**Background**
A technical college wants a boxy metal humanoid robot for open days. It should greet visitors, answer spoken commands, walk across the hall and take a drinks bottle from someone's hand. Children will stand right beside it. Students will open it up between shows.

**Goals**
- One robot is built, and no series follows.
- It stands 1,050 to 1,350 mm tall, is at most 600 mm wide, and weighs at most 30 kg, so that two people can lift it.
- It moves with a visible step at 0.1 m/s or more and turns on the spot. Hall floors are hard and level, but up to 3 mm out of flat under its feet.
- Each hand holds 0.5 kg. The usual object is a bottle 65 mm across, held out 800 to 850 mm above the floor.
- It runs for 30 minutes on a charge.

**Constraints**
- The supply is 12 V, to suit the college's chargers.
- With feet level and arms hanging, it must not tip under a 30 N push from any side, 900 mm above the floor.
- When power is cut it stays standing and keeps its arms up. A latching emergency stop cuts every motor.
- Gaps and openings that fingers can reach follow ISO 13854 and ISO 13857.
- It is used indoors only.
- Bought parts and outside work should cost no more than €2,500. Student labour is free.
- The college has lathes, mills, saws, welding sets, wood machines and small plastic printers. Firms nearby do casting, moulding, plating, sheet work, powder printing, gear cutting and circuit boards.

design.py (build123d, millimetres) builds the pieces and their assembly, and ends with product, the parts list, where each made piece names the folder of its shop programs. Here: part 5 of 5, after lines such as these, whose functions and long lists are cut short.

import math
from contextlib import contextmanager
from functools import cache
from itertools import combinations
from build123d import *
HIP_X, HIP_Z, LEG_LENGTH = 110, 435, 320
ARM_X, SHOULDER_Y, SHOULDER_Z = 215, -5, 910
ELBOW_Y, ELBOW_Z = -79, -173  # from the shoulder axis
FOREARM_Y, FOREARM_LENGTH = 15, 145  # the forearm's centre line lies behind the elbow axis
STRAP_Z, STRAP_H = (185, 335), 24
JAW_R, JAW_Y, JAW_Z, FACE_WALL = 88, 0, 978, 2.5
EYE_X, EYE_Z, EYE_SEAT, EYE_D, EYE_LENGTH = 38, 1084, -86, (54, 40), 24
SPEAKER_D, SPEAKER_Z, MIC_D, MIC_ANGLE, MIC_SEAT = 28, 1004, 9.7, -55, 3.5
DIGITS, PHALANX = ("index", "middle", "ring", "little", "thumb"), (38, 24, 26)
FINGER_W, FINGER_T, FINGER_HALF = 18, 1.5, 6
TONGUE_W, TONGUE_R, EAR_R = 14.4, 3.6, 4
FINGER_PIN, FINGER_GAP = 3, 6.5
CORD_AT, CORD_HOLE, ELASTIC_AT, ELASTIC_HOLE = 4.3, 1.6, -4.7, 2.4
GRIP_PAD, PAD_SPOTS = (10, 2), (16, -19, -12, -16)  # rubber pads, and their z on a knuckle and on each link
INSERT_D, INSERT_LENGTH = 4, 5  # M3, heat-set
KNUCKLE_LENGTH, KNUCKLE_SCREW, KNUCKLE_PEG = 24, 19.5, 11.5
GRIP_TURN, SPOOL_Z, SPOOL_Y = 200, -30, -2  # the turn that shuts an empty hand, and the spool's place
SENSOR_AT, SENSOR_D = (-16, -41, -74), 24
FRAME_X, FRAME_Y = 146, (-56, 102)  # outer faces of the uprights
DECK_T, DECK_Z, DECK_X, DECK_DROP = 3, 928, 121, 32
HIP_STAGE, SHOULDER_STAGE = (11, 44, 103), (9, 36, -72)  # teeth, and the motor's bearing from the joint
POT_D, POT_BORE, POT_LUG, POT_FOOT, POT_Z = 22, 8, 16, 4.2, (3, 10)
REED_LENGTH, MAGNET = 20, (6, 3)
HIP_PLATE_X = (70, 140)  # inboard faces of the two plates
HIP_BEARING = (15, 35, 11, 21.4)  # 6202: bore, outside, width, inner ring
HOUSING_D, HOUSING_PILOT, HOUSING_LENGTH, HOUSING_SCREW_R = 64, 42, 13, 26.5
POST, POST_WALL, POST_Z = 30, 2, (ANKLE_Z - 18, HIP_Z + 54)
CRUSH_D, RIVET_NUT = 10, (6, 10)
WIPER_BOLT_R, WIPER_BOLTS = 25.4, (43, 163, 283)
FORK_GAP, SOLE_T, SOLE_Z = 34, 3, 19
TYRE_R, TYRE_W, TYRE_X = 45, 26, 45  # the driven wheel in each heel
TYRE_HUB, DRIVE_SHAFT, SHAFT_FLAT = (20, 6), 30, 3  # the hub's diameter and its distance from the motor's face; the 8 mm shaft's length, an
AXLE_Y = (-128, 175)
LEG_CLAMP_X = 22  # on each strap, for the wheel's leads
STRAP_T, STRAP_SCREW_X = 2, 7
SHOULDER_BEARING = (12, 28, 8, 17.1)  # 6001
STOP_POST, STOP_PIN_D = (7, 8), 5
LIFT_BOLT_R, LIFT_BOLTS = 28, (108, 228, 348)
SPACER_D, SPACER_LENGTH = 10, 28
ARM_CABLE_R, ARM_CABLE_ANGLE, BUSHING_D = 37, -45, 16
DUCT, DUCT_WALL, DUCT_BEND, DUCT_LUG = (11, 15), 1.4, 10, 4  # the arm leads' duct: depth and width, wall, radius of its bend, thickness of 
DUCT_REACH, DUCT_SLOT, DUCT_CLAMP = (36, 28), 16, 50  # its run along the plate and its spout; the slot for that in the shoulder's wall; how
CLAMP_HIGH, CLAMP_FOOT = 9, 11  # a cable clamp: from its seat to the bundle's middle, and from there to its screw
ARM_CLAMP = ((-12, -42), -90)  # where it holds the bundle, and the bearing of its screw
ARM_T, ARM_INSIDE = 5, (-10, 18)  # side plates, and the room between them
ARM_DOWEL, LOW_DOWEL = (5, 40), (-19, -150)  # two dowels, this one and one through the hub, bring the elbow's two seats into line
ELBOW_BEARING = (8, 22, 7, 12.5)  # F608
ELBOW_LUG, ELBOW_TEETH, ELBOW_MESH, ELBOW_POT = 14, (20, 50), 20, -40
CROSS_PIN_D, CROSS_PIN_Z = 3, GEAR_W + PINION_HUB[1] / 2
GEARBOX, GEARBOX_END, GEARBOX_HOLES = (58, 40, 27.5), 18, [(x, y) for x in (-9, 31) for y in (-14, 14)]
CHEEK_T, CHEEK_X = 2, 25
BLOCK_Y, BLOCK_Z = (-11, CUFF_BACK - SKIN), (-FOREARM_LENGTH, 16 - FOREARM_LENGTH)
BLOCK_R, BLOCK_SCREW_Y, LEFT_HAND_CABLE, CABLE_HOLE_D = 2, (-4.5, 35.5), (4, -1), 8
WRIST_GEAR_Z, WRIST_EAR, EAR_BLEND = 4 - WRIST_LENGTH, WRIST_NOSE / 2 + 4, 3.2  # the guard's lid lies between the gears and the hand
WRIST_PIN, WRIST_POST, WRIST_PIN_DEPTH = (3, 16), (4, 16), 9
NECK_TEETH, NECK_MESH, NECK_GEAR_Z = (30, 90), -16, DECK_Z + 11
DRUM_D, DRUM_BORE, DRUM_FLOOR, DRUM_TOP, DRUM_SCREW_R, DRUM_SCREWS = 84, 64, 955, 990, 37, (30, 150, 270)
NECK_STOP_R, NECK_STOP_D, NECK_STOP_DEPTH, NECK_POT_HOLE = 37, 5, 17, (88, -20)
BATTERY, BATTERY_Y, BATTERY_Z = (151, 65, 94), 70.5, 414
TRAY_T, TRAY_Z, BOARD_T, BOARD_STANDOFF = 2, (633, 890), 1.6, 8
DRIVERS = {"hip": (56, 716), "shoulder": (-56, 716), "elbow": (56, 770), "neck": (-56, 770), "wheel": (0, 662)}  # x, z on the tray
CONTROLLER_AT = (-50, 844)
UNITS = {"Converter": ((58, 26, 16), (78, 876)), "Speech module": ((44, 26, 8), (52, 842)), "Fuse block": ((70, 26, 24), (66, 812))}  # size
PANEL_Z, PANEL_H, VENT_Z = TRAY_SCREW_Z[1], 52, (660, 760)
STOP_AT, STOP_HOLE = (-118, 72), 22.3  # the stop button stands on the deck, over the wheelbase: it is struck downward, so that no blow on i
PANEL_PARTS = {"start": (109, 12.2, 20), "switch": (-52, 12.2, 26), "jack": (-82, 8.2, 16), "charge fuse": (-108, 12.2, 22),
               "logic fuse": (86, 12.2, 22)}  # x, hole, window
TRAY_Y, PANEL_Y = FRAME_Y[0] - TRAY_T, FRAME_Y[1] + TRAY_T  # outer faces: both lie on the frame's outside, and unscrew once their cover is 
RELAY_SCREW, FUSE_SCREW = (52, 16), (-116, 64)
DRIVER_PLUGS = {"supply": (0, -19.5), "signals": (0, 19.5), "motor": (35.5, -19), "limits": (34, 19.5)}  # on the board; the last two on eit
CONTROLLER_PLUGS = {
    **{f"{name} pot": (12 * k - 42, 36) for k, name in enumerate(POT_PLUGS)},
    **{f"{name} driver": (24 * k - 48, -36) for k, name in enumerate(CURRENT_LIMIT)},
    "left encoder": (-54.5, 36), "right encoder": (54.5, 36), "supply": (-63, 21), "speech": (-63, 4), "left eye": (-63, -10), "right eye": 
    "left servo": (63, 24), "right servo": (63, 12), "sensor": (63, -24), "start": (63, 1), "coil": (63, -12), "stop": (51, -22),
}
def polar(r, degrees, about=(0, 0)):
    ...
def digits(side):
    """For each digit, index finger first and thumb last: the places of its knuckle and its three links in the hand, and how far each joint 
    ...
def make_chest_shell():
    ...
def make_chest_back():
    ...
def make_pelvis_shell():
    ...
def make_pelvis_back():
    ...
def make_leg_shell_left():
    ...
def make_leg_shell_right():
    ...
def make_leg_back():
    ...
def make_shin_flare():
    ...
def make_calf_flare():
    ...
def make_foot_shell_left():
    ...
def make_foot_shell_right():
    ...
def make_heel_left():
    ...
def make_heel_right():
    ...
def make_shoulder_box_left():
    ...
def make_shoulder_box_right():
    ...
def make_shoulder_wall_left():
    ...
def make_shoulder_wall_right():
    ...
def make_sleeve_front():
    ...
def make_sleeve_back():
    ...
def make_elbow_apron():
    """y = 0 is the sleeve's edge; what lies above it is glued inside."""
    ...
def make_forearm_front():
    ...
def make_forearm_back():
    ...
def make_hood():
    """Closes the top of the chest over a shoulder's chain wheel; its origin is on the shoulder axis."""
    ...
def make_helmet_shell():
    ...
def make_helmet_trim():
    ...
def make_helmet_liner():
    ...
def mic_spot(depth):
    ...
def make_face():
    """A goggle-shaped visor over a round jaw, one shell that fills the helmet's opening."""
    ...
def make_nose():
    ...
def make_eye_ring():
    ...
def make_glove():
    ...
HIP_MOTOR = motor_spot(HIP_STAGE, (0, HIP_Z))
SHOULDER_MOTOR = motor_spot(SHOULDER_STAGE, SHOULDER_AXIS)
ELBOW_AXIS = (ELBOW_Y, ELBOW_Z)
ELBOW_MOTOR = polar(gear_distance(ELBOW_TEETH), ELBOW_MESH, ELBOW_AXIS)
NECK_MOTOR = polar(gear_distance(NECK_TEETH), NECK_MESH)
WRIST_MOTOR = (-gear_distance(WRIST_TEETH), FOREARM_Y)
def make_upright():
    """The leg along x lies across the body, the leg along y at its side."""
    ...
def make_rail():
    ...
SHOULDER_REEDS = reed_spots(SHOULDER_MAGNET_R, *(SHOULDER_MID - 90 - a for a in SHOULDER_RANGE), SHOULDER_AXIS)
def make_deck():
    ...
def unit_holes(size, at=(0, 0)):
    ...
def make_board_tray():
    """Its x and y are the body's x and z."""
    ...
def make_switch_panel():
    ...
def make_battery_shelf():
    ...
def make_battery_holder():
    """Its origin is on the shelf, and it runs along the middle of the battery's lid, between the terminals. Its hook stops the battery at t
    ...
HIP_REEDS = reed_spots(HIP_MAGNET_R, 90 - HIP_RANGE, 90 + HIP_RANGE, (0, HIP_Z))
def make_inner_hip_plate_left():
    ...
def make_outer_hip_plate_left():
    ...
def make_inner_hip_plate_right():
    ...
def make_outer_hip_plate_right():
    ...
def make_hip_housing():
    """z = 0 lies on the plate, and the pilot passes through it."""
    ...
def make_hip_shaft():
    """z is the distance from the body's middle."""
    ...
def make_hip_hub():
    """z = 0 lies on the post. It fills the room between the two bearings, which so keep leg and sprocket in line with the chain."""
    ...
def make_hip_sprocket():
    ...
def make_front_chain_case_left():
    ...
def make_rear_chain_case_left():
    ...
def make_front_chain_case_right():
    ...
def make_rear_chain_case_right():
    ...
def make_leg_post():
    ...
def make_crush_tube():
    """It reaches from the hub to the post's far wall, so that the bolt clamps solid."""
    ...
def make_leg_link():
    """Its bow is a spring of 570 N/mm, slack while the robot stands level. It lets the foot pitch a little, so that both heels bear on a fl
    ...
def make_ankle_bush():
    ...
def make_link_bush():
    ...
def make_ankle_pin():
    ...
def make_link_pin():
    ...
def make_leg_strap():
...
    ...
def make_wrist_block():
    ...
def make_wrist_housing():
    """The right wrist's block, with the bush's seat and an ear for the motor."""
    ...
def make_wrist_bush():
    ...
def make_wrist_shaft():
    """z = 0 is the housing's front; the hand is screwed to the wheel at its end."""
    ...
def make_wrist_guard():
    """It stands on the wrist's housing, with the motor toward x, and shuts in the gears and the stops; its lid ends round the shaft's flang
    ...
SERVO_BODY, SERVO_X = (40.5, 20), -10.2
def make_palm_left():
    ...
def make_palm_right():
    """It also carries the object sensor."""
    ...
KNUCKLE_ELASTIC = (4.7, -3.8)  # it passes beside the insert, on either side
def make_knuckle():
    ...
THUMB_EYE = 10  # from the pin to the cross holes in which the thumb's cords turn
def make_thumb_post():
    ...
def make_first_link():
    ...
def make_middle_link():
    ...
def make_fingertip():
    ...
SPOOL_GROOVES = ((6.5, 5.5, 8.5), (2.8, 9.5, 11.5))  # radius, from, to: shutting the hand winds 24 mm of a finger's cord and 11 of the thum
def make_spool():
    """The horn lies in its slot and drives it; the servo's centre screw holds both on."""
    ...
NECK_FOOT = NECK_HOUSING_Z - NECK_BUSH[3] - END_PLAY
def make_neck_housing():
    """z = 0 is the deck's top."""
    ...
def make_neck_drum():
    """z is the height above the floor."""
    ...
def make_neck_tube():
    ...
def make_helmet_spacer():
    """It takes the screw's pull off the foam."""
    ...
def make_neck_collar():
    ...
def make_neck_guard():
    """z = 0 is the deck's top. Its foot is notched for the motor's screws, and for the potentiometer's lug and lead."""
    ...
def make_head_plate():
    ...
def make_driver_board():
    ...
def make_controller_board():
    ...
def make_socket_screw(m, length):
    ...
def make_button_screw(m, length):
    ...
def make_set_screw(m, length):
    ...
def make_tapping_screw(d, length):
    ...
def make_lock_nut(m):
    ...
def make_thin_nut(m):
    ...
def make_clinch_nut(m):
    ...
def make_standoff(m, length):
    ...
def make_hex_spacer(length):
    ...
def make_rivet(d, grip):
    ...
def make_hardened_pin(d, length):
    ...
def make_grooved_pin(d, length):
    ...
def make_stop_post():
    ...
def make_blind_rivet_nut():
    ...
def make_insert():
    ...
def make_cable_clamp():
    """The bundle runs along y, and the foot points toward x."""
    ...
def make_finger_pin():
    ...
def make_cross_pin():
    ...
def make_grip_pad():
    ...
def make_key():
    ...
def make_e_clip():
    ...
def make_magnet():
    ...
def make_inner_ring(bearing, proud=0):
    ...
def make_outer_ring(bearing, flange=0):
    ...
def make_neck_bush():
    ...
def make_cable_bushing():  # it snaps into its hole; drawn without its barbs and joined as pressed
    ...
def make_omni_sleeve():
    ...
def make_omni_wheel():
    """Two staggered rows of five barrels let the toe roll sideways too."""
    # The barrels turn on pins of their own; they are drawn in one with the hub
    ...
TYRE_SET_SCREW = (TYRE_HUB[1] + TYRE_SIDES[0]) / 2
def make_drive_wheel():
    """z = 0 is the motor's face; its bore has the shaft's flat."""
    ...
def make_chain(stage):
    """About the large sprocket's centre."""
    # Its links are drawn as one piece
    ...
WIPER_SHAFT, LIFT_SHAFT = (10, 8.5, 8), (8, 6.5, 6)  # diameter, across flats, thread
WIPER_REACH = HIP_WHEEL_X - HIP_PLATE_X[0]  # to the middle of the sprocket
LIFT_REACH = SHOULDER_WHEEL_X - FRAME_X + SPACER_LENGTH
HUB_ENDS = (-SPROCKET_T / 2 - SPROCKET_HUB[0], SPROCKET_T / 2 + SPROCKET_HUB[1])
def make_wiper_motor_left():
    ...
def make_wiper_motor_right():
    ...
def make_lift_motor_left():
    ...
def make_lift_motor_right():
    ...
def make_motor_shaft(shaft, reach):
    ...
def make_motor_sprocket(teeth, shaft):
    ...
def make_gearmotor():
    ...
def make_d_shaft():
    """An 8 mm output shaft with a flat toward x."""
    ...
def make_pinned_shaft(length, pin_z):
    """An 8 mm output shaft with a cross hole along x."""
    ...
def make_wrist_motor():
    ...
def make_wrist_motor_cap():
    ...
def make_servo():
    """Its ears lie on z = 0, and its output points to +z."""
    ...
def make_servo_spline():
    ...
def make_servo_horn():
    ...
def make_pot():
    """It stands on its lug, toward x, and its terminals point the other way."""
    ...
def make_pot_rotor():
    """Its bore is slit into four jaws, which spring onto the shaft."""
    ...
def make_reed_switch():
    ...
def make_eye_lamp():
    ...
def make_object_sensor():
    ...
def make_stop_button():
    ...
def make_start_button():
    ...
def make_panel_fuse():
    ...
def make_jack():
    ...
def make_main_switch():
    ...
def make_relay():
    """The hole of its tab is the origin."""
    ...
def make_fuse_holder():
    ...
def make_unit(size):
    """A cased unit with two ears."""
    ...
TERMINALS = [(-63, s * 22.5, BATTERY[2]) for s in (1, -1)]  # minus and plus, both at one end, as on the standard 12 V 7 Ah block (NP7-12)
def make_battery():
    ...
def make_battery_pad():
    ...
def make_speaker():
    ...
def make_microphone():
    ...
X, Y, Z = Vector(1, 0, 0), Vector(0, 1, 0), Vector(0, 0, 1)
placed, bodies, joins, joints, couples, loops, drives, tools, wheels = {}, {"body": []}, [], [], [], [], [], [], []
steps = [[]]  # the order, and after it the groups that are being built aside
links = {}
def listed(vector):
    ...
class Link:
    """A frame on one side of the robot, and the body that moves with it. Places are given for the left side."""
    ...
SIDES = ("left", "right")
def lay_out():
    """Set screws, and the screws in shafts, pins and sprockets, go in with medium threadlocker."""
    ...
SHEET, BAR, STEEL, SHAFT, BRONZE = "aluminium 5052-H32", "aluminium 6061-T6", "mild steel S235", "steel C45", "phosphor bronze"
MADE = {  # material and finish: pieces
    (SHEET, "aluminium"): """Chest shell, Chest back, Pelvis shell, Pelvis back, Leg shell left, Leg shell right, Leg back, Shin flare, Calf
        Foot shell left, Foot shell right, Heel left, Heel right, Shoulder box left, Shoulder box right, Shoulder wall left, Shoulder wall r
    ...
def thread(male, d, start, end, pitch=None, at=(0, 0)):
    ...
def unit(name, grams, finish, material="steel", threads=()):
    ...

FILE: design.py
def bought_pieces():
    wiper, window = "wiper motor 12 V 50 W, self-locking worm gearbox 60:1", "window-lift motor 12 V 30 W, self-locking worm gearbox 60:1"
    elbow, neck = (f"self-locking worm gear motor 12 V {rating}, cross-drilled shaft" for rating in ("12 W, 200:1", "6 W, 70:1"))
    wrist, servo = "screwdriver planetary gear motor 12 V 8 W, 100:1, with spindle lock", "low-profile servo 6 V, 2 N m, 270 degrees"
    wheel, omni = "self-locking worm gear motor 12 V 12 W, 100:1, with Hall encoder", "double-row omni wheel 70 x 26, 20 kg"
    pot = "hollow-shaft potentiometer 10k, 8 mm push-on bore"
    helmet, flanged = "open-face motorcycle helmet", "flanged ball bearing F608-2RS, extended inner ring"
    gearbox = [thread(False, 4, 0, -9, at=p) for p in GEARBOX_HOLES]
    set_screw = {**thread(False, 4, 0, 0), "from": [SHAFT_FLAT, 0, TYRE_SET_SCREW], "to": [TYRE_HUB[0] / 2, 0, TYRE_SET_SCREW]}
    pieces = {
        "Helmet shell": unit(helmet, 620, "#c8281e paint", "ABS"), "Helmet liner": unit(helmet, 130, "black plastic", "PS"),
        "Helmet trim": unit(helmet, 15, "black rubber", "rubber"), "Glove": unit("padded leather glove", 60, "#f0eee8 plastic", "leather"),
        "Wiper motor shaft": unit(wiper, 29, "steel", threads=[thread(True, 8, WIPER_REACH + HUB_ENDS[1] - 0.3, WIPER_REACH + HUB_ENDS[1] + 10)]),
        "Window motor shaft": unit(window, 16, "steel", threads=[thread(True, 6, LIFT_REACH + HUB_ENDS[1] - 0.3, LIFT_REACH + HUB_ENDS[1] + 8)]),
        "Wiper motor sprocket": unit("sprocket ANSI 25, 11 teeth, 10 mm double-D bore", 12, "blackened steel"),
        "Window motor sprocket": unit("sprocket ANSI 25, 9 teeth, 8 mm double-D bore", 9, "blackened steel"),
        "Hip chain": unit("roller chain ANSI 25, 60 links", 55, "blackened steel"), "Shoulder chain": unit("roller chain ANSI 25, 60 links", 55, "blackened steel"),
        "Elbow gearmotor": unit(elbow, 330, "zinc steel", threads=gearbox), "Elbow gearmotor shaft": unit(elbow, 10, "steel"),
        "Neck gearmotor": unit(neck, 300, "zinc steel", threads=gearbox), "Neck gearmotor shaft": unit(neck, 15, "steel"),
        "Wrist gearmotor": unit(wrist, 130, "#f04a18 plastic"), "Wrist gearmotor cap": unit(wrist, 12, "#dcdcd4 plastic", "ABS"), "Wrist gearmotor shaft": unit(wrist, 10, "steel"),
        "Grip servo": unit(servo, 48, "#3c4c90 plastic", "PA6-GF30"), "Grip servo spline": unit(servo, 2, "brass", threads=[thread(False, 3, 3.5, -3.5)]),
        "Servo horn": unit("aluminium double servo horn, 25 teeth, 23 x 8", 1.2, "aluminium", BAR), "Grip pad": {"bought": "FOOT {}x{}".format(*GRIP_PAD)},
        "Potentiometer": unit(pot, 6, "black plastic", "PA6-GF30"), "Potentiometer rotor": unit(pot, 1, "white plastic", "acetal (POM)"),
        "Wheel gearmotor": unit(wheel, 340, "zinc steel", threads=gearbox), "Wheel gearmotor shaft": unit(wheel, 15, "steel"),
        "Drive wheel": unit("robot wheel 90 x 26, rubber tyre, metal hub with 8 mm D bore", 120, "black rubber", "rubber", [set_screw]),
        "Omni wheel": unit(omni, 80, "black rubber", "rubber"), "Omni wheel sleeve": unit(omni, 28, "steel"),
        "Elbow bearing inner ring": unit(flanged, 4, "steel"), "Elbow bearing outer ring": unit(flanged, 9, "steel"),
        "Neck bush": unit("flanged plain bush 30 x 34 x 12", 4, "#50545a plastic", "acetal (POM)"),
        "Cable bushing": unit("push-in cable bushing, 16 mm hole", 1, "black plastic", "PA6"),
        "Key": unit("parallel key DIN 6885 A 4 x 4 x 28", 3, "steel"),
        "Reed switch": unit("reed limit switch M6 x 20, normally closed, 0.5 A", 4, "brass", "brass C360", [thread(True, 6, 0, -16.5)]),
        "Eye lamp": unit("panel lamp LED 5 V 0.1 W, smoked lens, M12", 12, "#1c1c1e plastic", "PC", [thread(True, 12, 0, -26, 1)]),
        "Object sensor": unit("infrared proximity sensor 5 V, M12", 20, "#4656a0 plastic", "ABS", [thread(True, 12, 0, -22, 1)]),
        "Stop button": unit("latching emergency stop button 22 mm, two breaking contacts 6 A", 45, "red plastic", "PC", [thread(True, 22, 0, -14, 1.5)]),
        "Start button": unit("push button M12, shrouded, one making contact 5 A", 10, "green plastic", "PC", [thread(True, 12, 0, -12, 1)]),
        "Ring nut M22": unit("panel nut M22 x 1.5", 3, "black plastic", "PA6", [thread(False, 22, 0, 4, 1.5)]),
        "Main switch": unit("toggle switch 12 V 30 A, M12", 35, "black plastic", "bakelite", [thread(True, 12, 0, 11, 1)]),
        "Main relay": unit("automotive relay 12 V 40 A with coil diode", 35, "black plastic", "PA6-GF30"),
        "Fuse holder": unit("blade fuse holder with 30 A fuse", 15, "black plastic", "PA6"),
        "Panel fuse": unit("panel fuse holder M12 with 5 x 20 fuse 5 A", 8, "black plastic", "PA6", [thread(True, 12, 0, -12, 1)]),
        "Battery pad": unit("self-adhesive foam tape 20 x 3", 1, "black rubber", "foam"),
        "Battery": unit("sealed lead battery 12 V 7 Ah", 2200, "black plastic", "ABS"),
        "Converter": unit("step-down converter 12 V to 6 V 5 A", 45, "black plastic", "ABS"),
        "Speech module": unit("speech recognition and audio amplifier board 5 V 1 W", 15, "#28508c plastic", "ABS"),
        "Fuse block": unit("mini blade fuse block 40 A with negative bar, five ways: 15, 10, 5, 5 and 5 A", 70, "black plastic", "PA6"),
        "Speaker": unit("speaker 28 mm 8 ohm 1 W", 8, "black plastic"), "Microphone": unit("electret microphone 9.7 mm", 1, "aluminium"),
        "Charging jack": {"bought": "JACK 5.5x2.1"}, "E-clip": {"bought": "DIN6799 9"}, "Magnet": {"bought": "MAGNET 6x3"},
        "Cross pin": unit("coiled spring pin ISO 8750 3 x 16", 0.6, "steel", "spring steel"),
        "Grooved pin 5x28": unit("grooved pin ISO 8740 5 x 28", 4.3, "steel"),
        "Stop post": unit("steel hexagon spacer M4 x 8, tapped through", 2, "zinc steel", threads=[thread(False, 4, 0, STOP_POST[1])]),
        "Blind rivet nut": unit("knurled blind rivet nut M4, flush head", 1.2, "zinc steel", threads=[thread(False, 4, 0, -RIVET_NUT[1])]),
        "Cable clamp": unit("screw-mount cable saddle with its tie", 1, "white plastic", "PA6"),
        "Insert": {"bought": f"INSERT M3x{INSERT_LENGTH}"},
        "Finger pin": unit(f"grooved pin ISO 8742 {FINGER_PIN} x {FINGER_W} with centre grooves", 1, "steel"),
    }
    for side, s in zip(SIDES, (1, -1)):
        for piece, name, grams, m, r, angles in (("Wiper", wiper, 1200, 6, WIPER_BOLT_R, WIPER_BOLTS), ("Window", window, 520, 5, LIFT_BOLT_R, LIFT_BOLTS)):
            pieces[f"{piece} motor {side}"] = unit(name, grams, "dark grey paint", threads=[thread(False, m, 0, -14, at=(s * x, y)) for x, y in (polar(r, a) for a in angles)])
    for kind, number in (("Hip", 6202), ("Shoulder", 6001)):
        pieces.update({f"{kind} bearing {ring} ring": {"bought": f"BEARING {number}"} for ring in ("inner", "outer")})
    standards = {"Socket screw": "ISO4762 {}", "Button screw": "ISO7380 {}", "Set screw": "ISO4026 {}", "Lock nut": "ISO7040 {}", "Thin nut": "ISO4035 {}x1",
                 "Clinch nut": "CLINCH {}", "Standoff": "STANDOFF {}", "Rivet": "RIVET {}", "Tapping screw": "TAPPING {}"}
    for piece in placed:
        kind, _, size = piece.rpartition(" ")
        if kind in standards:
            pieces[piece] = {"bought": standards[kind].format(size), **({"finish": "zinc steel"} if kind == "Button screw" and size not in ("M3x12", "M5x45") else {})}
        elif kind == "Hardened pin":
            d, length = map(int, size.split("x"))
            pieces[piece] = unit(f"hardened dowel pin ISO 8734 {d} m6 x {length}", round(d * d * length / 163, 1), "steel", "bearing steel 100Cr6")
        elif kind == "Hex spacer":
            length = int(size[3:])
            pieces[piece] = unit(f"hexagon spacer {size}, male and female", length / 5, "brass", "brass C360", [thread(True, 3, 0, -4.5), thread(False, 3, length, length - 8)])
    return pieces


def made_pieces():
    pieces = {name: {"folder": name.lower().replace(" ", "_"), "material": material, "finish": finish}
              for (material, finish), names in MADE.items() for name in map(str.strip, names.split(","))}
    for side, finish in zip(SIDES, ("black plastic", "#c8c8c8 plastic")):
        pieces[f"Hood {side}"] = {"folder": "hood", "material": "PA12", "finish": finish}
    return pieces


# ================================================================ cables and cords
cables = []  # each lead ends in a keyed plug or a push-on terminal, which isn't drawn
PLUG_Y = TRAY_Y + BOARD_STANDOFF + BOARD_T + 7  # where the wires leave the boards' plugs
BUNDLE = [(a, b) for b in (1.5, -1.5) for a in (0, 3, -3)]  # places in an arm's bundle, which lies in two rows of three


def cable(d, colour, *way):
    """way: a link, points in it, the next link and so on. A point (x, y, z) is a rounded corner; (x, y, z, heading) ends a free loop."""
    stations = []
    for item in way:
        if isinstance(item, Link):
            link = item
        else:
            x, y, z, *heading = item
            stations.append((link.body, Vector(link.point(x, y, z)), heading and link.way(heading[0])))
    through = []
    for k, (body, p, heading) in enumerate(stations):
        legs = [b[1] - a[1] for a, b in zip(stations[max(k - 1, 0):], stations[max(k - 1, 0) + 1:k + 2])]
        if heading or len(legs) == 1 or legs[0].get_angle(legs[1]) < 1:
            through.append([body, listed(p), heading or listed(legs[0].normalized())])
            continue
        shares = (0.95 if k == 1 else 0.48, 0.95 if k == len(stations) - 2 else 0.48)
        back = min(4.5 * d * math.tan(math.radians(legs[0].get_angle(legs[1])) / 2), *(share * leg.length for share, leg in zip(shares, legs)))
        through += [[body, listed(p + leg.normalized() * s * back), listed(leg.normalized())] for s, leg in zip((-1, 1), legs)]
    cables.append({"d": d, "finish": colour if " " in colour else f"{colour} plastic", "through": through})


def twin(colours, *way, pins=0.9):
    """Two single cores side by side, which part over their last stretch to two pins that far apart."""
    for colour, s in zip(colours, (0.45, -0.45)):
        run = [item if isinstance(item, Link) else (*(v + s for v in tuple(item)[:3]), *tuple(item)[3:]) for item in way[:-2]]
        cable(1.2, colour, *run, *[(x + math.copysign(pins / 2, s), y, z + s) for x, y, z in way[-2:]])


def into(x, z, lane, y=PLUG_Y):
    """The last stretch to a plug or terminal on the tray, from the depth lane."""
    return [(x, lane, z), (x, y, z)]


def driver_plug(name, plug, lane, side=0, shift=0.0):
    (x, z), (u, v) = DRIVERS[name], DRIVER_PLUGS[plug]
    return into(x + side * u + shift, z + v, lane)


def controller_plug(plug, lane):
    u, v = CONTROLLER_PLUGS[plug]
    return into(CONTROLLER_AT[0] - u, CONTROLLER_AT[1] + v, lane)


def unit_terminal(name, dx, dz, lane):
    size, (x, z) = UNITS[name]
    return into(x + dx, z + dz, lane, TRAY_Y + TRAY_T + size[2])


def pot_lead(name, rise=26):
    """The last stretch of a potentiometer's lead, which rises to the controller's top row."""
    corner, end = controller_plug(f"{name} pot", -24)
    return [(corner[0], corner[1], corner[2] - rise), corner, end]


def wire_supply(body):
    (tab_x, minus_y, tab_z), (_, plus_y, _) = ((x, y + BATTERY_Y, z + BATTERY_Z + 4) for x, y, z in TERMINALS)
    fuse_x, fuse_y, fuse_z = *FUSE_SCREW, BATTERY_Z + 13
    switch_x, jack_x, rear = PANEL_PARTS["switch"][0], PANEL_PARTS["jack"][0], PANEL_Y

    def switch(dx, dz, lane):
        return into(switch_x + dx, PANEL_Z + dz, lane, rear - TRAY_T - 24)

    def relay(s, drop, lane):
        return into(RELAY_SCREW[0] + s * 8.5, PANEL_Z + RELAY_SCREW[1] - drop, lane, rear - TRAY_T - 37)

    def stop(s, dy, drop):
        """The last stretch, up to a terminal under the stop button."""
        return [(STOP_AT[0] + s * 5, STOP_AT[1] + dy, DECK_Z - 36 - z) for z in (drop, 0)]

    def fuse(name, dz, lane):
        return into(PANEL_PARTS[f"{name} fuse"][0], PANEL_Z + dz, lane, rear - 26)

    def jack(dz):
        return into(jack_x, PANEL_Z + dz, 60, rear - 13)

    def pin(plug, dz, lane):
        return [(x, y, z + dz) for x, y, z in controller_plug(plug, lane)]

    cable(4, "red", body, (tab_x - 3, plus_y, tab_z), (fuse_x, plus_y, tab_z), (fuse_x, fuse_y + 12, 465), (fuse_x, fuse_y + 12, fuse_z))
    cable(4, "red", body, (fuse_x, fuse_y + 32, fuse_z), (fuse_x, fuse_y + 30, 500), (-92, 60, 570), (-92, 60, 630), (switch_x, 52, 680), *switch(0, -9, 52))
    cable(4, "red", body, *switch(0, 9, 36)[::-1], *relay(-1, 29, 36))
    cable(4, "red", body, *relay(1, 29, 30)[::-1], *unit_terminal("Fuse block", -4, 5, 0))
    cable(4, "black", body, (tab_x + 3, minus_y, tab_z), (0, minus_y, tab_z + 4), (0, plus_y, 560), (0, plus_y, 770), *unit_terminal("Fuse block", -28, -5, 5))
    cable(2.2, "red", body, *relay(-1, 27, 44)[::-1], *fuse("logic", 3, 44))
    cable(1.6, "red", body, *fuse("logic", -3, 56)[::-1], (30, 56, 872), (-30, 66, 878), *stop(1, 4, 16))
    cable(1.6, "yellow", body, *stop(-1, 4, 24)[::-1], (-92, 30, 868), (-100, -16, 850), *pin("coil", -1.25, -16))
    cable(1.6, "yellow", body, *pin("coil", 1.25, 0)[::-1], (-30, 30, 820), *relay(-1, 15, 46))
    for s in (1, -1):
        (x, lane, z), (_, y, _) = controller_plug("stop", -18)
        cable(1.8, "orange", body, *stop(s, -4, 18 - 2 * s)[::-1], (-76 + 2 * s, 36, 872), (-76 + 2 * s, -4, 850), *into(x + 4 * s, z, lane + 2 * s, y))
        cable(1.8, "white", body, *into(PANEL_PARTS["start"][0], PANEL_Z + 3 * s, 66, rear - 22)[::-1], (20, 40, 866 + 3 * s), *pin("start", 1.25 * s, -4))
    cable(1.6, "black", body, *relay(1, 15, 22)[::-1], *unit_terminal("Fuse block", 14, -5, -12))
    cable(2.2, "red", body, *fuse("logic", -3, 64)[::-1], (52, 30, PANEL_Z + 16), *unit_terminal("Converter", -20, -6, -12))
    cable(2.2, "black", body, *unit_terminal("Converter", -12, -6, -18)[::-1], *unit_terminal("Fuse block", 6, -5, -18))
    cable(2.2, "red", body, *switch(-5, -9, 64)[::-1], *fuse("charge", -3, 64))
    cable(1.6, "red", body, *fuse("charge", 3, 68)[::-1], *jack(2))
    cable(1.6, "black", body, *jack(-2)[::-1], (-66, 44, 826), *unit_terminal("Fuse block", -20, -5, 12))
    for k, name in enumerate(DRIVERS):
        lane = -6 + 6 * k
        cable(5, "black", body, *unit_terminal("Fuse block", 22 - 12 * k, 0, lane)[::-1], *driver_plug(name, "supply", lane))
        cable(3.6, "grey", body, *controller_plug(f"{name} driver", -18 + 2 * k)[::-1], *driver_plug(name, "signals", -18 + 2 * k))
    for name, s, x in ((name, s, x) for name in ("elbow", "neck", "wheel") for s in (1, -1) for x in (-3.75, -1.25)):
        cable(0.5, "blue", body, *driver_plug(name, "limits", PLUG_Y + 8, s, x)[::-1], *driver_plug(name, "limits", PLUG_Y + 8, s, x + 5))
    (earth_x, earth_z), frame_y = unit_holes(*UNITS["Fuse block"])[1], TRAY_Y + TRAY_T + 4
    cable(1.6, "green", body, *unit_terminal("Fuse block", -24, 5, -24)[::-1], *into(earth_x, earth_z, -24, frame_y))
    cable(3, "red", body, *unit_terminal("Converter", 4, -6, -20)[::-1], *controller_plug("supply", -20))
    cable(3.2, "grey", body, *unit_terminal("Speech module", -14, -6, -18)[::-1], *controller_plug("speech", -18))


def wire_side(body, side):
    """A hip's and a shoulder's motor, limit switches and potentiometer."""
    frame = Link("body", side)
    s, pot = frame.sign, sum(POT_Z) / 2
    can_x, can_y, can_z = HIP_PLATE_X[0] - 38, HIP_MOTOR[0] + 56, HIP_MOTOR[1] + 55
    cable(5, "black", frame, (can_x, can_y, can_z), (can_x, can_y, can_z + 48), body, *driver_plug("hip", "motor", -5, s))
    can_x, can_y, can_z = FRAME_X - SPACER_LENGTH - 22, SHOULDER_MOTOR[0] + 12, SHOULDER_MOTOR[1] - 111
    cable(4, "black", frame, (can_x, can_y, can_z), (can_x, can_y, can_z - 40), body, *driver_plug("shoulder", "motor", -12 + 20 * (s > 0), s))
    for k, (hip, shoulder) in enumerate(zip(HIP_REEDS, SHOULDER_REEDS)):
        twin(("white", "white"), frame, (HIP_PLATE_X[0] + 11 - REED_LENGTH, *hip), (18, *hip), (18, hip[0], 680), body, *driver_plug("hip", "limits", -22 + 3 * k, s, 2.5 * k - 1.25), pins=5)
        twin(("white", "white"), frame, (DECK_X + 3 - REED_LENGTH, *shoulder), (82, *shoulder), (82, 24 - 40 * k, 850), (72, 24 - 40 * k, 740),
              body, *driver_plug("shoulder", "limits", -16 - 3 * k, s, 2.5 * k - 1.25), pins=5)
    x, z = HIP_PLATE_X[0] - HOUSING_LENGTH - pot, HIP_Z - POT_D / 2 - 2.5
    cable(2.4, "grey", frame, (x, 0, z), (x, 0, z - 12), (10, -14, z - 12), (10, -14, 790), body, *pot_lead(f"{side} hip"))
    x, y = DECK_X - DECK_T - pot, SHOULDER_Y - POT_D / 2 - 2.5
    cable(2.4, "grey", frame, (x, y, SHOULDER_Z), (x, y - 12, SHOULDER_Z), (88, y - 12, SHOULDER_Z), (97, -22, 822), body, *pot_lead(f"{side} shoulder", 55))


def wire_wheel(body, side):
    """The motor's and the encoder's lead bow past the hip, run down behind the post, and bow again behind the ankle."""
    frame, leg, foot = (Link(name, side) for name in ("body", f"{side} leg", f"{side} foot"))
    x, y = HIP_X + LEG_CLAMP_X, POST / 2 + STRAP_T + CLAMP_HIGH
    can_x, can_y = HIP_X + FORK_GAP / 2 - 14.5, AXLE_Y[1] + GEARBOX_END - GEARBOX[0] - 54
    starts = (driver_plug("wheel", "motor", -8, frame.sign)[::-1], [*controller_plug(f"{side} encoder", -20)[::-1], (frame.sign * 62, -16, 700)])
    for start, d, colour, a in zip(starts, (2.8, 3), ("red", "grey"), (1.6, -1.6)):
        cable(d, colour, body, *start, frame, (88, 20 + a, 640), (96 + a, 20, 570), (x + a, 20, 530), (x + a, 24, 495, (0, 0.5, -1)),
              leg, (x + a, y + 4, 375, (0, -0.5, -1)), (x + a, y, STRAP_Z[1], -Z), (x + a, y, STRAP_Z[0] - 20, -Z),
              foot, (can_x + a, can_y - 42, 80, (-0.3, 0, -1)), (can_x + a, can_y, TYRE_R + 8, Y))


def wire_arm(body, side):
    """Each lead runs from its plug through the duct on the shoulder plate and over a loop in the shoulder box; those for the forearm and hand go on past the elbow's shaft."""
    frame, arm, fore, hand = Link("body", side), *(links[f"{side} {name}"] for name in ("shoulder", "elbow", "hand"))
    s, inward = frame.sign, -Vector(0, *polar(1, ARM_CABLE_ANGLE))

    def shoulder(k):
        a, b = BUNDLE[k]
        x, (clamp_y, clamp_z) = ARM_INSIDE[0] + CLAMP_HIGH + a, ARM_CLAMP[0]
        tied, lane = FRAME_X - CLAMP_HIGH + b, FRAME_X - DUCT[0] / 2 + b
        return [frame, (60 + a, 20, 826 + b), (70 + a, 62 + a, 846 + b), (tied, *by_duct(DUCT_CLAMP + 20, a)), (tied, *by_duct(DUCT_CLAMP - 2, a), inward),
                *[(lane, *by_duct(along, a), inward) for along in (DUCT_REACH[0] - 2, DUCT_BEND)],
                *[(FRAME_X + out, *by_duct(b, a), X) for out in (DUCT_BEND - DUCT[0] / 2, DUCT_REACH[1])],
                arm, (-8, 58 + a, -11 + b, X), (20 + a, 58 + a, -11 + b), (x, 20, clamp_z + b), (x, clamp_y - 3, clamp_z + b, -Y)]

    def elbow(x):
        return [(x, -74, -44), (x, ELBOW_Y + 9, ELBOW_Z + 4, -Z), fore, (x, 9, -4, -Z)]

    motor = (ARM_INSIDE[0] + 14.5, ELBOW_MOTOR[0] + 8.5, ELBOW_MOTOR[1] + GEARBOX[0] - GEARBOX_END + 54)
    cable(2.8, "red", body, *driver_plug("elbow", "motor", -14, s)[::-1], *shoulder(0), (*motor[:2], -44), motor)
    x = ARM_INSIDE[1] - sum(POT_Z) / 2
    cable(2.4, "grey", body, *pot_lead(f"{side} elbow")[::-1], *shoulder(1), (x, ELBOW_Y + 9, -44), (x, ELBOW_Y + 9, ELBOW_Z + 14), (x, *polar(POT_D / 2 + 2.2, ELBOW_POT + 162, ELBOW_AXIS)))
    servo = [body, *controller_plug(f"{side} servo", -20)[::-1], *shoulder(2), *elbow(-1)]
    if side == "left":
        cable(2.4, "orange", *servo, (*LEFT_HAND_CABLE, -100, -Z), (*LEFT_HAND_CABLE, BLOCK_Z[0] + SPOOL_Z + SERVO_BODY[1] / 2))
        return
    cable(2.4, "#6a6a50", *servo, (CHEEK_X + 2, 19, -92, (1, 0, -1)), (CHEEK_X + 26, FOREARM_Y, -136, -Z),
          hand, (0, -42, -4, (0, 0.4, -1)), (0, -24, SPOOL_Z + SERVO_BODY[1] / 2, (0, 1, -0.6)))
    cable(2.4, "black", body, *controller_plug("sensor", -20)[::-1], *shoulder(3), *elbow(2), (18, -14, -76, (0.4, -0.6, -0.7)), (42, -16, -136, -Z),
          hand, (-26, -50, -10, -Z), (*SENSOR_AT[:2], SENSOR_AT[2] + 22, -Z))
    cable(2.8, "red", body, *driver_plug("neck", "motor", -14, -1)[::-1], *shoulder(4), *elbow(-7.5), (WRIST_MOTOR[0] + 12, FOREARM_Y - 4, BLOCK_Z[1] + 92, (-0.3, 0, -1)))
    terminal = (FOREARM_Y - POT_D / 2 - 2.5, BLOCK_Z[1] + sum(POT_Z) / 2)
    cable(2.4, "grey", body, *pot_lead("wrist")[::-1], *shoulder(5), *elbow(-4), (0, -11, -80), (0, -11, terminal[1]), (0, *terminal))


def wire_head(body):
    head, (x, y) = Link("head", ""), NECK_MOTOR

    def neck(a, b):
        return [(a, b, DRUM_TOP + 22), (a, b, DRUM_FLOOR, -Z), body, (a, b, NECK_FOOT - 12, -Z), (a, b, NECK_FOOT - 34)]

    lamp = EYE_SEAT - EYE_LENGTH + 36
    for s, side in zip((1, -1), SIDES):
        twin(("yellow", "black"), head, (s * EYE_X, lamp, EYE_Z), (s * EYE_X, lamp + 24, EYE_Z), *neck(s * 3, 3), *controller_plug(f"{side} eye", -16))
    front = JAW_Y - JAW_R
    twin(("white", "black"), head, (0, front + 11.5, SPEAKER_Z + 8), (0, front + 11.5, SPEAKER_Z + 26), (0, -40, SPEAKER_Z + 26), *neck(-2, -3), *unit_terminal("Speech module", -6, 6, -22), pins=2.5)
    twin(("grey", "black"), head, mic_spot(MIC_SEAT + 5), mic_spot(30), *neck(3, -3), *unit_terminal("Speech module", 6, 6, -16), pins=2.5)
    can = (x, y + GEARBOX[0] - GEARBOX_END + 46, DECK_Z - DECK_T - 27)
    cable(3, "red", body, can, (*can[:2], can[2] - 14), (x - 10, 40, can[2] - 14), (20, 20, 800), *driver_plug("neck", "motor", -14, 1))
    z, (a, b) = DECK_Z + sum(POT_Z) / 2, NECK_POT_HOLE
    cable(2.4, "grey", body, (x, y - POT_D / 2 - 2.5, z), (x, y - 31, z), (a, y - 31, z + 9), (a, b, z + 9), (a, b, 900), (a - 10, -26, 838), *pot_lead("neck"))


def string_hand(side):
    """A braided nylon cord from the spool shuts each digit. It gives 1 mm for 5 N, so that all five come to bear, and the servo has 70 degrees to spare for that.

    A 2 mm shock cord along its back, stretched by half when it is knotted, opens it with 6 N: 28 N mm at each joint, against 7 for a finger's weight.
    """
    # The braided cord is drawn to where it meets the spool; it goes on round the groove for up to a turn, to its knot
    hand = links[f"{side} hand"]
    spool = hand.moving_with(links[f"{side} grip"])
    for name, (places, _) in zip(DIGITS, digits(side)):
        thumb, root = name == "thumb", hand.at(places[0])
        first, middle, tip = (links[f"{side} {name} {k}"] for k in (1, 2, 3))

        def along(y, gap):
            """gap: how far from each pin the cord leaves the link."""
            return [first, *[(0, y, z, -Z) for z in (-gap, gap - PHALANX[0])], middle, *[(0, y, z, -Z) for z in (-gap, gap - PHALANX[1])], tip, (0, y, -gap, -Z), (0, y, -13)]

        r, *groove = SPOOL_GROOVES[thumb]
        eye = [(-TONGUE_W / 2 - 2, CORD_AT, THUMB_EYE), (0, CORD_AT, THUMB_EYE)] if thumb else [(0, CORD_AT, KNUCKLE_LENGTH + 3)]
        aim = (places[0] * Pos(eye[0])).position - Vector(0, 0, SPOOL_Z)
        x, z = polar(r + 0.4, math.degrees(math.atan2(aim.Z, aim.X) - math.acos(r / math.hypot(aim.X, aim.Z))), (0, SPOOL_Z))
        cable(0.8, "grey cord", spool, (x, SPOOL_Y + sum(groove) / 2, z), root, *eye, (0, CORD_AT, 4, -Z), *along(CORD_AT, 6))
        knot = (0, ELASTIC_AT, THUMB_EYE) if thumb else (*KNUCKLE_ELASTIC, KNUCKLE_LENGTH)
        cable(2, "black cord", root, knot, (*knot[:2], 6, -Z), *along(ELASTIC_AT, 1.5))


def wire_up():
    body = Link("body", "")
    wire_supply(body)
    wire_head(body)
    for side in SIDES:
        wire_side(body, side)
        wire_wheel(body, side)
        wire_arm(body, side)
        string_hand(side)


if __name__ == "__main__":
    lay_out()
    wire_up()
    assembly = Compound(children=[
        *[at * make_rail() for at in placed["Rail"]],  # Rail
        *[at * make_upright() for at in placed["Upright"]],  # Upright
        placed["Inner hip plate left"][0] * make_inner_hip_plate_left(),  # Inner hip plate left-1
        *[at * make_hip_housing() for at in placed["Hip housing"]],  # Hip housing
        *[at * make_outer_ring(HIP_BEARING) for at in placed["Hip bearing outer ring"]],  # Hip bearing outer ring
        *[at * make_inner_ring(HIP_BEARING) for at in placed["Hip bearing inner ring"]],  # Hip bearing inner ring
        *[at * make_reed_switch() for at in placed["Reed switch"]],  # Reed switch
        placed["Wiper motor left"][0] * make_wiper_motor_left(),  # Wiper motor left-1

        *[at * make_motor_shaft(WIPER_SHAFT, WIPER_REACH) for at in placed["Wiper motor shaft"]],  # Wiper motor shaft
        *[at * make_motor_sprocket(HIP_STAGE[0], WIPER_SHAFT) for at in placed["Wiper motor sprocket"]],  # Wiper motor sprocket
        *[at * make_leg_post() for at in placed["Leg post"]],  # Leg post
        *[at * make_ankle_bush() for at in placed["Ankle bush"]],  # Ankle bush
        *[at * make_blind_rivet_nut() for at in placed["Blind rivet nut"]],  # Blind rivet nut
        *[at * make_crush_tube() for at in placed["Crush tube"]],  # Crush tube
        *[at * make_hip_hub() for at in placed["Hip hub"]],  # Hip hub
        *[at * make_hip_sprocket() for at in placed["Hip sprocket"]],  # Hip sprocket
        *[at * make_magnet() for at in placed["Magnet"]],  # Magnet
        *[at * make_hip_shaft() for at in placed["Hip shaft"]],  # Hip shaft
        *[at * make_chain(HIP_STAGE) for at in placed["Hip chain"]],  # Hip chain
        placed["Front chain case left"][0] * make_front_chain_case_left(),  # Front chain case left-1
        placed["Rear chain case left"][0] * make_rear_chain_case_left(),  # Rear chain case left-1
        *[at * make_leg_link() for at in placed["Leg link"]],  # Leg link
        *[at * make_link_bush() for at in placed["Link bush"]],  # Link bush
        *[at * make_link_pin() for at in placed["Link pin"]],  # Link pin
        placed["Outer hip plate left"][0] * make_outer_hip_plate_left(),  # Outer hip plate left-1
        *[at * make_pot() for at in placed["Potentiometer"]],  # Potentiometer
        *[at * make_pot_rotor() for at in placed["Potentiometer rotor"]],  # Potentiometer rotor
        *[at * make_ankle_pin() for at in placed["Ankle pin"]],  # Ankle pin
        placed["Motor rail left"][0] * make_motor_rail_left(),  # Motor rail left-1
        *[at * make_gearmotor() for at in placed["Wheel gearmotor"]],  # Wheel gearmotor
        *[at * make_d_shaft() for at in placed["Wheel gearmotor shaft"]],  # Wheel gearmotor shaft
        *[at * make_drive_wheel() for at in placed["Drive wheel"]],  # Drive wheel
        *[at * make_axle_spacer() for at in placed["Axle spacer"]],  # Axle spacer
        *[at * make_ankle_rail() for at in placed["Ankle rail"]],  # Ankle rail
        *[at * make_wheel_spacer() for at in placed["Wheel spacer"]],  # Wheel spacer
        *[at * make_omni_sleeve() for at in placed["Omni wheel sleeve"]],  # Omni wheel sleeve
        *[at * make_omni_wheel() for at in placed["Omni wheel"]],  # Omni wheel
        placed["Sole left"][0] * make_sole_left(),  # Sole left-1
        *[at * make_leg_strap() for at in placed["Leg strap"]],  # Leg strap
        placed["Inner hip plate right"][0] * make_inner_hip_plate_right(),  # Inner hip plate right-1
        placed["Wiper motor right"][0] * make_wiper_motor_right(),  # Wiper motor right-1
        placed["Front chain case right"][0] * make_front_chain_case_right(),  # Front chain case right-1
        placed["Rear chain case right"][0] * make_rear_chain_case_right(),  # Rear chain case right-1
        placed["Outer hip plate right"][0] * make_outer_hip_plate_right(),  # Outer hip plate right-1
        placed["Motor rail right"][0] * make_motor_rail_right(),  # Motor rail right-1
        placed["Sole right"][0] * make_sole_right(),  # Sole right-1
        *[at * make_shoulder_plate() for at in placed["Shoulder plate"]],  # Shoulder plate
        *[at * make_lead_duct() for at in placed["Lead duct"]],  # Lead duct
        placed["Cable bushing"][0] * make_cable_bushing(),  # Cable bushing-1
        *[at * make_cable_clamp() for at in placed["Cable clamp"]],  # Cable clamp
        *[at * make_cartridge() for at in placed["Cartridge"]],  # Cartridge
        *[at * make_stop_post() for at in placed["Stop post"]],  # Stop post
        *[at * make_outer_ring(SHOULDER_BEARING) for at in placed["Shoulder bearing outer ring"]],  # Shoulder bearing outer ring
        *[at * make_inner_ring(SHOULDER_BEARING) for at in placed["Shoulder bearing inner ring"]],  # Shoulder bearing inner ring
        *[at * make_bearing_spacer() for at in placed["Bearing spacer"]],  # Bearing spacer
        *[at * make_shoulder_shaft() for at in placed["Shoulder shaft"]],  # Shoulder shaft
        *[at * make_shoulder_sprocket() for at in placed["Shoulder sprocket"]],  # Shoulder sprocket
        *[at * make_spacer() for at in placed["Spacer"]],  # Spacer
        placed["Window motor left"][0] * make_lift_motor_left(),  # Window motor left-1
        *[at * make_motor_shaft(LIFT_SHAFT, LIFT_REACH) for at in placed["Window motor shaft"]],  # Window motor shaft
        *[at * make_motor_sprocket(SHOULDER_STAGE[0], LIFT_SHAFT) for at in placed["Window motor sprocket"]],  # Window motor sprocket
        *[at * make_chain(SHOULDER_STAGE) for at in placed["Shoulder chain"]],  # Shoulder chain
        placed["Window motor right"][0] * make_lift_motor_right(),  # Window motor right-1
        placed["Deck"][0] * make_deck(),  # Deck-1
        placed["Neck housing"][0] * make_neck_housing(),  # Neck housing-1
        *[at * make_neck_bush() for at in placed["Neck bush"]],  # Neck bush
        placed["Neck gearmotor"][0] * make_gearmotor(),  # Neck gearmotor-1
        placed["Neck gearmotor shaft"][0] * make_pinned_shaft(30, NECK_GEAR_Z - DECK_Z + DECK_T + CROSS_PIN_Z),  # Neck gearmotor shaft-1
        placed["Neck pinion"][0] * make_neck_pinion(),  # Neck pinion-1
        *[at * make_cross_pin() for at in placed["Cross pin"]],  # Cross pin
        placed["Neck drum"][0] * make_neck_drum(),  # Neck drum-1
        placed["Neck tube"][0] * make_neck_tube(),  # Neck tube-1
        placed["Neck collar"][0] * make_neck_collar(),  # Neck collar-1
        placed["Neck guard"][0] * make_neck_guard(),  # Neck guard-1
        placed["Hood left"][0] * make_hood(),  # Hood left-1
        placed["Hood right"][0] * make_hood(),  # Hood right-1
        placed["Board tray"][0] * make_board_tray(),  # Board tray-1
        *[at * make_driver_board() for at in placed["Driver board"]],  # Driver board
        placed["Controller board"][0] * make_controller_board(),  # Controller board-1
        placed["Converter"][0] * make_unit(UNITS["Converter"][0]),  # Converter-1
        placed["Speech module"][0] * make_unit(UNITS["Speech module"][0]),  # Speech module-1
        placed["Fuse block"][0] * make_unit(UNITS["Fuse block"][0]),  # Fuse block-1
        placed["Switch panel"][0] * make_switch_panel(),  # Switch panel-1
        placed["Main relay"][0] * make_relay(),  # Main relay-1
        placed["Stop button"][0] * make_stop_button(),  # Stop button-1
        placed["Start button"][0] * make_start_button(),  # Start button-1
        placed["Main switch"][0] * make_main_switch(),  # Main switch-1
        placed["Charging jack"][0] * make_jack(),  # Charging jack-1
        *[at * make_panel_fuse() for at in placed["Panel fuse"]],  # Panel fuse
        placed["Battery shelf"][0] * make_battery_shelf(),  # Battery shelf-1
        placed["Fuse holder"][0] * make_fuse_holder(),  # Fuse holder-1
        placed["Battery"][0] * make_battery(),  # Battery-1
        placed["Battery holder"][0] * make_battery_holder(),  # Battery holder-1
        placed["Battery pad"][0] * make_battery_pad(),  # Battery pad-1
        *[at * make_leg_back() for at in placed["Leg back"]],  # Leg back
        *[at * make_calf_flare() for at in placed["Calf flare"]],  # Calf flare
        *[at * make_shin_flare() for at in placed["Shin flare"]],  # Shin flare
        placed["Leg shell left"][0] * make_leg_shell_left(),  # Leg shell left-1
        placed["Foot shell left"][0] * make_foot_shell_left(),  # Foot shell left-1
        placed["Heel left"][0] * make_heel_left(),  # Heel left-1
        placed["Leg shell right"][0] * make_leg_shell_right(),  # Leg shell right-1
        placed["Foot shell right"][0] * make_foot_shell_right(),  # Foot shell right-1
        placed["Heel right"][0] * make_heel_right(),  # Heel right-1
        placed["Pelvis shell"][0] * make_pelvis_shell(),  # Pelvis shell-1
        placed["Pelvis back"][0] * make_pelvis_back(),  # Pelvis back-1
        placed["Chest shell"][0] * make_chest_shell(),  # Chest shell-1
        placed["Chest back"][0] * make_chest_back(),  # Chest back-1
        *[at * make_shaft_sleeve() for at in placed["Shaft sleeve"]],  # Shaft sleeve
        *[at * make_key() for at in placed["Key"]],  # Key
        *[at * make_inner_arm_plate() for at in placed["Inner arm plate"]],  # Inner arm plate
        *[at * make_outer_ring(ELBOW_BEARING, 1.5) for at in placed["Elbow bearing outer ring"]],  # Elbow bearing outer ring
        *[at * make_inner_ring(ELBOW_BEARING, 0.45) for at in placed["Elbow bearing inner ring"]],  # Elbow bearing inner ring
        *[at * make_gearmotor() for at in placed["Elbow gearmotor"]],  # Elbow gearmotor
        *[at * make_pinned_shaft(14, ARM_INSIDE[0] + CHEEK_X - 0.3 - CROSS_PIN_Z) for at in placed["Elbow gearmotor shaft"]],  # Elbow gearmotor shaft
        *[at * make_pinion() for at in placed["Pinion"]],  # Pinion
        *[at * make_arm_hub() for at in placed["Arm hub"]],  # Arm hub
        *[at * make_outer_arm_plate() for at in placed["Outer arm plate"]],  # Outer arm plate
        *[at * make_elbow_shaft() for at in placed["Elbow shaft"]],  # Elbow shaft
        *[at * make_elbow_wheel() for at in placed["Elbow wheel"]],  # Elbow wheel
        placed["Wrist block"][0] * make_wrist_block(),  # Wrist block-1
        *[at * make_stop_cheek() for at in placed["Stop cheek"]],  # Stop cheek
        placed["Cheek"][0] * make_cheek(),  # Cheek-1
        placed["Forearm back"][0] * make_forearm_back(),  # Forearm back-1
        placed["Forearm front"][0] * make_forearm_front(),  # Forearm front-1
        placed["Palm left"][0] * make_palm_left(),  # Palm left-1
        *[at * make_servo() for at in placed["Grip servo"]],  # Grip servo
        *[at * make_servo_spline() for at in placed["Grip servo spline"]],  # Grip servo spline
        *[at * make_servo_horn() for at in placed["Servo horn"]],  # Servo horn
        *[at * make_spool() for at in placed["Spool"]],  # Spool
        *[at * make_knuckle() for at in placed["Knuckle"]],  # Knuckle
        *[at * make_insert() for at in placed["Insert"]],  # Insert
        *[at * make_first_link() for at in placed["First link"]],  # First link
        *[at * make_finger_pin() for at in placed["Finger pin"]],  # Finger pin
        *[at * make_middle_link() for at in placed["Middle link"]],  # Middle link
        *[at * make_fingertip() for at in placed["Fingertip"]],  # Fingertip
        *[at * make_thumb_post() for at in placed["Thumb post"]],  # Thumb post
        *[at * make_pinion_guard() for at in placed["Pinion guard"]],  # Pinion guard
        *[at * make_sleeve_back() for at in placed["Sleeve back"]],  # Sleeve back
        *[at * make_sleeve_front() for at in placed["Sleeve front"]],  # Sleeve front
        placed["Elbow apron"][0] * make_elbow_apron(),  # Elbow apron-1
        placed["Shoulder wall left"][0] * make_shoulder_wall_left(),  # Shoulder wall left-1
        placed["Shoulder box left"][0] * make_shoulder_box_left(),  # Shoulder box left-1
        placed["Wrist housing"][0] * make_wrist_housing(),  # Wrist housing-1
        placed["Wrist bush"][0] * make_wrist_bush(),  # Wrist bush-1
        placed["Wrist shaft"][0] * make_wrist_shaft(),  # Wrist shaft-1
        placed["Wrist guard"][0] * make_wrist_guard(),  # Wrist guard-1
        placed["E-clip"][0] * make_e_clip(),  # E-clip-1
        placed["Wrist gearmotor"][0] * make_wrist_motor(),  # Wrist gearmotor-1
        placed["Wrist gearmotor shaft"][0] * make_pinned_shaft(14, -WRIST_GEAR_Z - CROSS_PIN_Z),  # Wrist gearmotor shaft-1
        placed["Wrist gearmotor cap"][0] * make_wrist_motor_cap(),  # Wrist gearmotor cap-1
        placed["Motor cheek"][0] * make_motor_cheek(),  # Motor cheek-1
        placed["Palm right"][0] * make_palm_right(),  # Palm right-1
        *[at * make_grip_pad() for at in placed["Grip pad"]],  # Grip pad
        placed["Object sensor"][0] * make_object_sensor(),  # Object sensor-1
        placed["Shoulder wall right"][0] * make_shoulder_wall_right(),  # Shoulder wall right-1
        placed["Shoulder box right"][0] * make_shoulder_box_right(),  # Shoulder box right-1
        placed["Glove"][0] * make_glove(),  # Glove-1
        placed["Head plate"][0] * make_head_plate(),  # Head plate-1
        placed["Helmet shell"][0] * make_helmet_shell(),  # Helmet shell-1
        placed["Helmet liner"][0] * make_helmet_liner(),  # Helmet liner-1
        placed["Helmet trim"][0] * make_helmet_trim(),  # Helmet trim-1
        *[at * make_helmet_spacer() for at in placed["Helmet spacer"]],  # Helmet spacer
        placed["Face"][0] * make_face(),  # Face-1
        *[at * make_eye_ring() for at in placed["Eye ring"]],  # Eye ring
        *[at * make_eye_lamp() for at in placed["Eye lamp"]],  # Eye lamp
        placed["Nose"][0] * make_nose(),  # Nose-1
        placed["Speaker"][0] * make_speaker(),  # Speaker-1
        placed["Microphone"][0] * make_microphone(),  # Microphone-1
        *[at * make_button_screw(3, 6) for at in placed["Button screw M3x6"]],  # Button screw M3x6
        *[at * make_button_screw(3, 8) for at in placed["Button screw M3x8"]],  # Button screw M3x8
        *[at * make_button_screw(3, 10) for at in placed["Button screw M3x10"]],  # Button screw M3x10
        *[at * make_button_screw(3, 12) for at in placed["Button screw M3x12"]],  # Button screw M3x12
        *[at * make_button_screw(3, 16) for at in placed["Button screw M3x16"]],  # Button screw M3x16
        placed["Button screw M4x6"][0] * make_button_screw(4, 6),  # Button screw M4x6-1
        *[at * make_button_screw(4, 8) for at in placed["Button screw M4x8"]],  # Button screw M4x8
        *[at * make_button_screw(4, 10) for at in placed["Button screw M4x10"]],  # Button screw M4x10
        *[at * make_button_screw(4, 12) for at in placed["Button screw M4x12"]],  # Button screw M4x12
        *[at * make_button_screw(5, 8) for at in placed["Button screw M5x8"]],  # Button screw M5x8
        *[at * make_button_screw(5, 10) for at in placed["Button screw M5x10"]],  # Button screw M5x10
        *[at * make_button_screw(5, 14) for at in placed["Button screw M5x14"]],  # Button screw M5x14
        *[at * make_button_screw(5, 45) for at in placed["Button screw M5x45"]],  # Button screw M5x45
        *[at * make_button_screw(6, 16) for at in placed["Button screw M6x16"]],  # Button screw M6x16
        *[at * make_clinch_nut(3) for at in placed["Clinch nut M3"]],  # Clinch nut M3
        *[at * make_clinch_nut(4) for at in placed["Clinch nut M4"]],  # Clinch nut M4
        *[at * make_clinch_nut(5) for at in placed["Clinch nut M5"]],  # Clinch nut M5
        *[at * make_clinch_nut(6) for at in placed["Clinch nut M6"]],  # Clinch nut M6
        placed["Grooved pin 5x28"][0] * make_grooved_pin(5, 28),  # Grooved pin 5x28-1
        placed["Hardened pin 3x16"][0] * make_hardened_pin(*WRIST_PIN),  # Hardened pin 3x16-1
        *[at * make_hardened_pin(*WRIST_POST) for at in placed["Hardened pin 4x16"]],  # Hardened pin 4x16
        *[at * make_hardened_pin(5, 16) for at in placed["Hardened pin 5x16"]],  # Hardened pin 5x16
        *[at * make_hardened_pin(*ARM_DOWEL) for at in placed["Hardened pin 5x40"]],  # Hardened pin 5x40
        *[at * make_hardened_pin(8, 50) for at in placed["Hardened pin 8x50"]],  # Hardened pin 8x50
        *[at * make_hex_spacer(15) for at in placed["Hex spacer M3x15"]],  # Hex spacer M3x15
        *[at * make_hex_spacer(25) for at in placed["Hex spacer M3x25"]],  # Hex spacer M3x25
        *[at * make_hex_spacer(30) for at in placed["Hex spacer M3x30"]],  # Hex spacer M3x30
        *[at * make_lock_nut(6) for at in placed["Lock nut M6"]],  # Lock nut M6
        *[at * make_lock_nut(8) for at in placed["Lock nut M8"]],  # Lock nut M8
        placed["Ring nut M22"][0] * make_thin_nut(22),  # Ring nut M22-1
        *[at * make_rivet(3, 1.6) for at in placed["Rivet 3x1.6"]],  # Rivet 3x1.6
        *[at * make_set_screw(4, 5) for at in placed["Set screw M4x5"]],  # Set screw M4x5
        *[at * make_set_screw(4, 6) for at in placed["Set screw M4x6"]],  # Set screw M4x6
        *[at * make_set_screw(5, 16) for at in placed["Set screw M5x16"]],  # Set screw M5x16
        *[at * make_socket_screw(4, 5) for at in placed["Socket screw M4x5"]],  # Socket screw M4x5
        *[at * make_socket_screw(4, 10) for at in placed["Socket screw M4x10"]],  # Socket screw M4x10
        *[at * make_socket_screw(4, 16) for at in placed["Socket screw M4x16"]],  # Socket screw M4x16
        *[at * make_socket_screw(5, 40) for at in placed["Socket screw M5x40"]],  # Socket screw M5x40
        *[at * make_socket_screw(6, 14) for at in placed["Socket screw M6x14"]],  # Socket screw M6x14
        *[at * make_socket_screw(6, 50) for at in placed["Socket screw M6x50"]],  # Socket screw M6x50
        *[at * make_socket_screw(8, 130) for at in placed["Socket screw M8x130"]],  # Socket screw M8x130
        *[at * make_standoff(3, 8) for at in placed["Standoff M3x8"]],  # Standoff M3x8
        *[at * make_standoff(4, 10) for at in placed["Standoff M4x10"]],  # Standoff M4x10
        *[at * make_standoff(4, 25) for at in placed["Standoff M4x25"]],  # Standoff M4x25
        placed["Tapping screw 2.9x16"][0] * make_tapping_screw(2.9, 16),  # Tapping screw 2.9x16-1
        *[at * make_thin_nut(6) for at in placed["Thin nut M6"]],  # Thin nut M6
        placed["Thin nut M8"][0] * make_thin_nut(8),  # Thin nut M8-1
        *[at * make_thin_nut(12) for at in placed["Thin nut M12"]],  # Thin nut M12
    ])

    product = {
        "name": "Boxy sheet-metal humanoid robot",
        "yearly": 1,
        "pieces": {**made_pieces(), **bought_pieces()},
        "bodies": bodies,
        "joins": joins,
        "joints": joints,
        "loops": loops,
        "tolerances": {"together": [["Inner arm plate", "Outer arm plate"]]},  # each arm's two plates are clamped as a pair for their dowel holes, and stay a pair
        "couples": couples,
        "bends": [["Elbow apron-1", copy] for copy in ("Forearm front-1", "Cheek-1", "Stop cheek-1")],
        "drives": drives,
        "tools": tools,
        "rolls": {"along": [0, -1, 0], "wheels": wheels},
        # Rails. Battery 12 V 7 Ah, 30 A fuse, main switch (4 mm2). From there:
        #   motors, 12 V, 26 A with all ten at their limits: main relay, fuse block (hips 15 A, shoulders 10 A, the others 5 A), and a 2 x 1.5 mm2 lead to each of
        #     the five driver boards (two 8 A channels each, with a shunt and a comparator that chop the current at a limit which a resistor at the controller's plug sets);
        #   logic fuse 5 A: the main relay's coil, and the converter, 6 V 5 A, which feeds the servos and the controller's regulator, 5 V 0.5 A.
        #   The charging jack hangs on the battery's side of the main switch, behind a 5 A fuse of its own.
        # The start button pulls in a relay on the controller, which holds itself, closes the main relay's coil, and raises the servos' rail through a MOSFET in 6 ms,
        #   at 0.7 A. The stop button breaks both: every drive is cut, and stays cut until start is pressed. The logic stays on, behind a diode and its own
        #   reservoir, sees the relay fall, and drops its commands.
        # A watchdog drops that relay and the drivers' relays 45 ms after the processor resets or hangs (13 mm at full speed), and every PWM line has a pull-down.
        # Each grip servo has a 0.75 A resetting fuse and a shunt. The controller winds until it reads 1.5 A (1.2 N m), whatever the hand has closed on, and then
        #   eases off to 0.3 A (1.8 W), at which motor and gear friction keep about 0.7 N m: enough for 10 N of bottle between the pads.
        # The worms and the wrist's spindle lock hold their joints and both wheels without power. The hands let go when the servos are cut.
        # Hip driver: both wiper motors (4 A, limit 5 A; 2 x 1.5 mm2). Shoulder driver: both window motors (2.5 A, limit 4 A; 2 x 1 mm2).
        # Elbow driver: both elbow motors (1 A, limit 1.2 A). Neck driver: the neck's and the wrist's motor (0.7 A, limit 1 A). Wheel driver: both wheel motors
        #   (1 A, limit 1.5 A). These have 2 x 0.5 mm2. A joint that stands still under drive for half a second is backed off.
        # The eight reed switches open the hip and shoulder drivers' inputs at the ends of travel. The other drivers have link plugs there: elbows, wrist and neck
        #   end on their stops, where their potentiometers are zeroed.
        # Controller: an 8-core lead to each driver, a 3-core lead to each of eight potentiometers (inputs A0 to A7), two servos and the object sensor, a 4-core lead
        #   to each wheel's encoder, a pair to each eye lamp, and a serial lead to the speech module, which has the microphone's and the speaker's pairs.
        "cables": cables,
        "order": steps[0],
        "show": [
            {"move": {"left hip": 10, "right hip": -10, "roll": 55, "neck": -25, "left shoulder": 10}, "seconds": 0.8},
            {"move": {"left hip": -10, "right hip": 10, "roll": 165, "neck": 25, "left shoulder": 35, "right grip": -95}, "seconds": 1.2},
            {"move": {"left hip": 0, "right hip": 0, "roll": 220, "neck": -20, "right shoulder": 40, "right elbow": -45}, "seconds": 1},
            {"move": {"right grip": 70, "left elbow": 45}, "seconds": 0.8},
            {"move": {"right shoulder": 65, "right elbow": -20, "right wrist": 70, "neck": 0}, "seconds": 1.2},
            {"move": {"right shoulder": 0, "right elbow": 0, "right wrist": 0, "right grip": 0, "left shoulder": 0, "left elbow": 0}, "seconds": 1.2},
        ],
        "spec": {"grams": 24500, "size": [540, None, 1200], "volts": 12},
    }
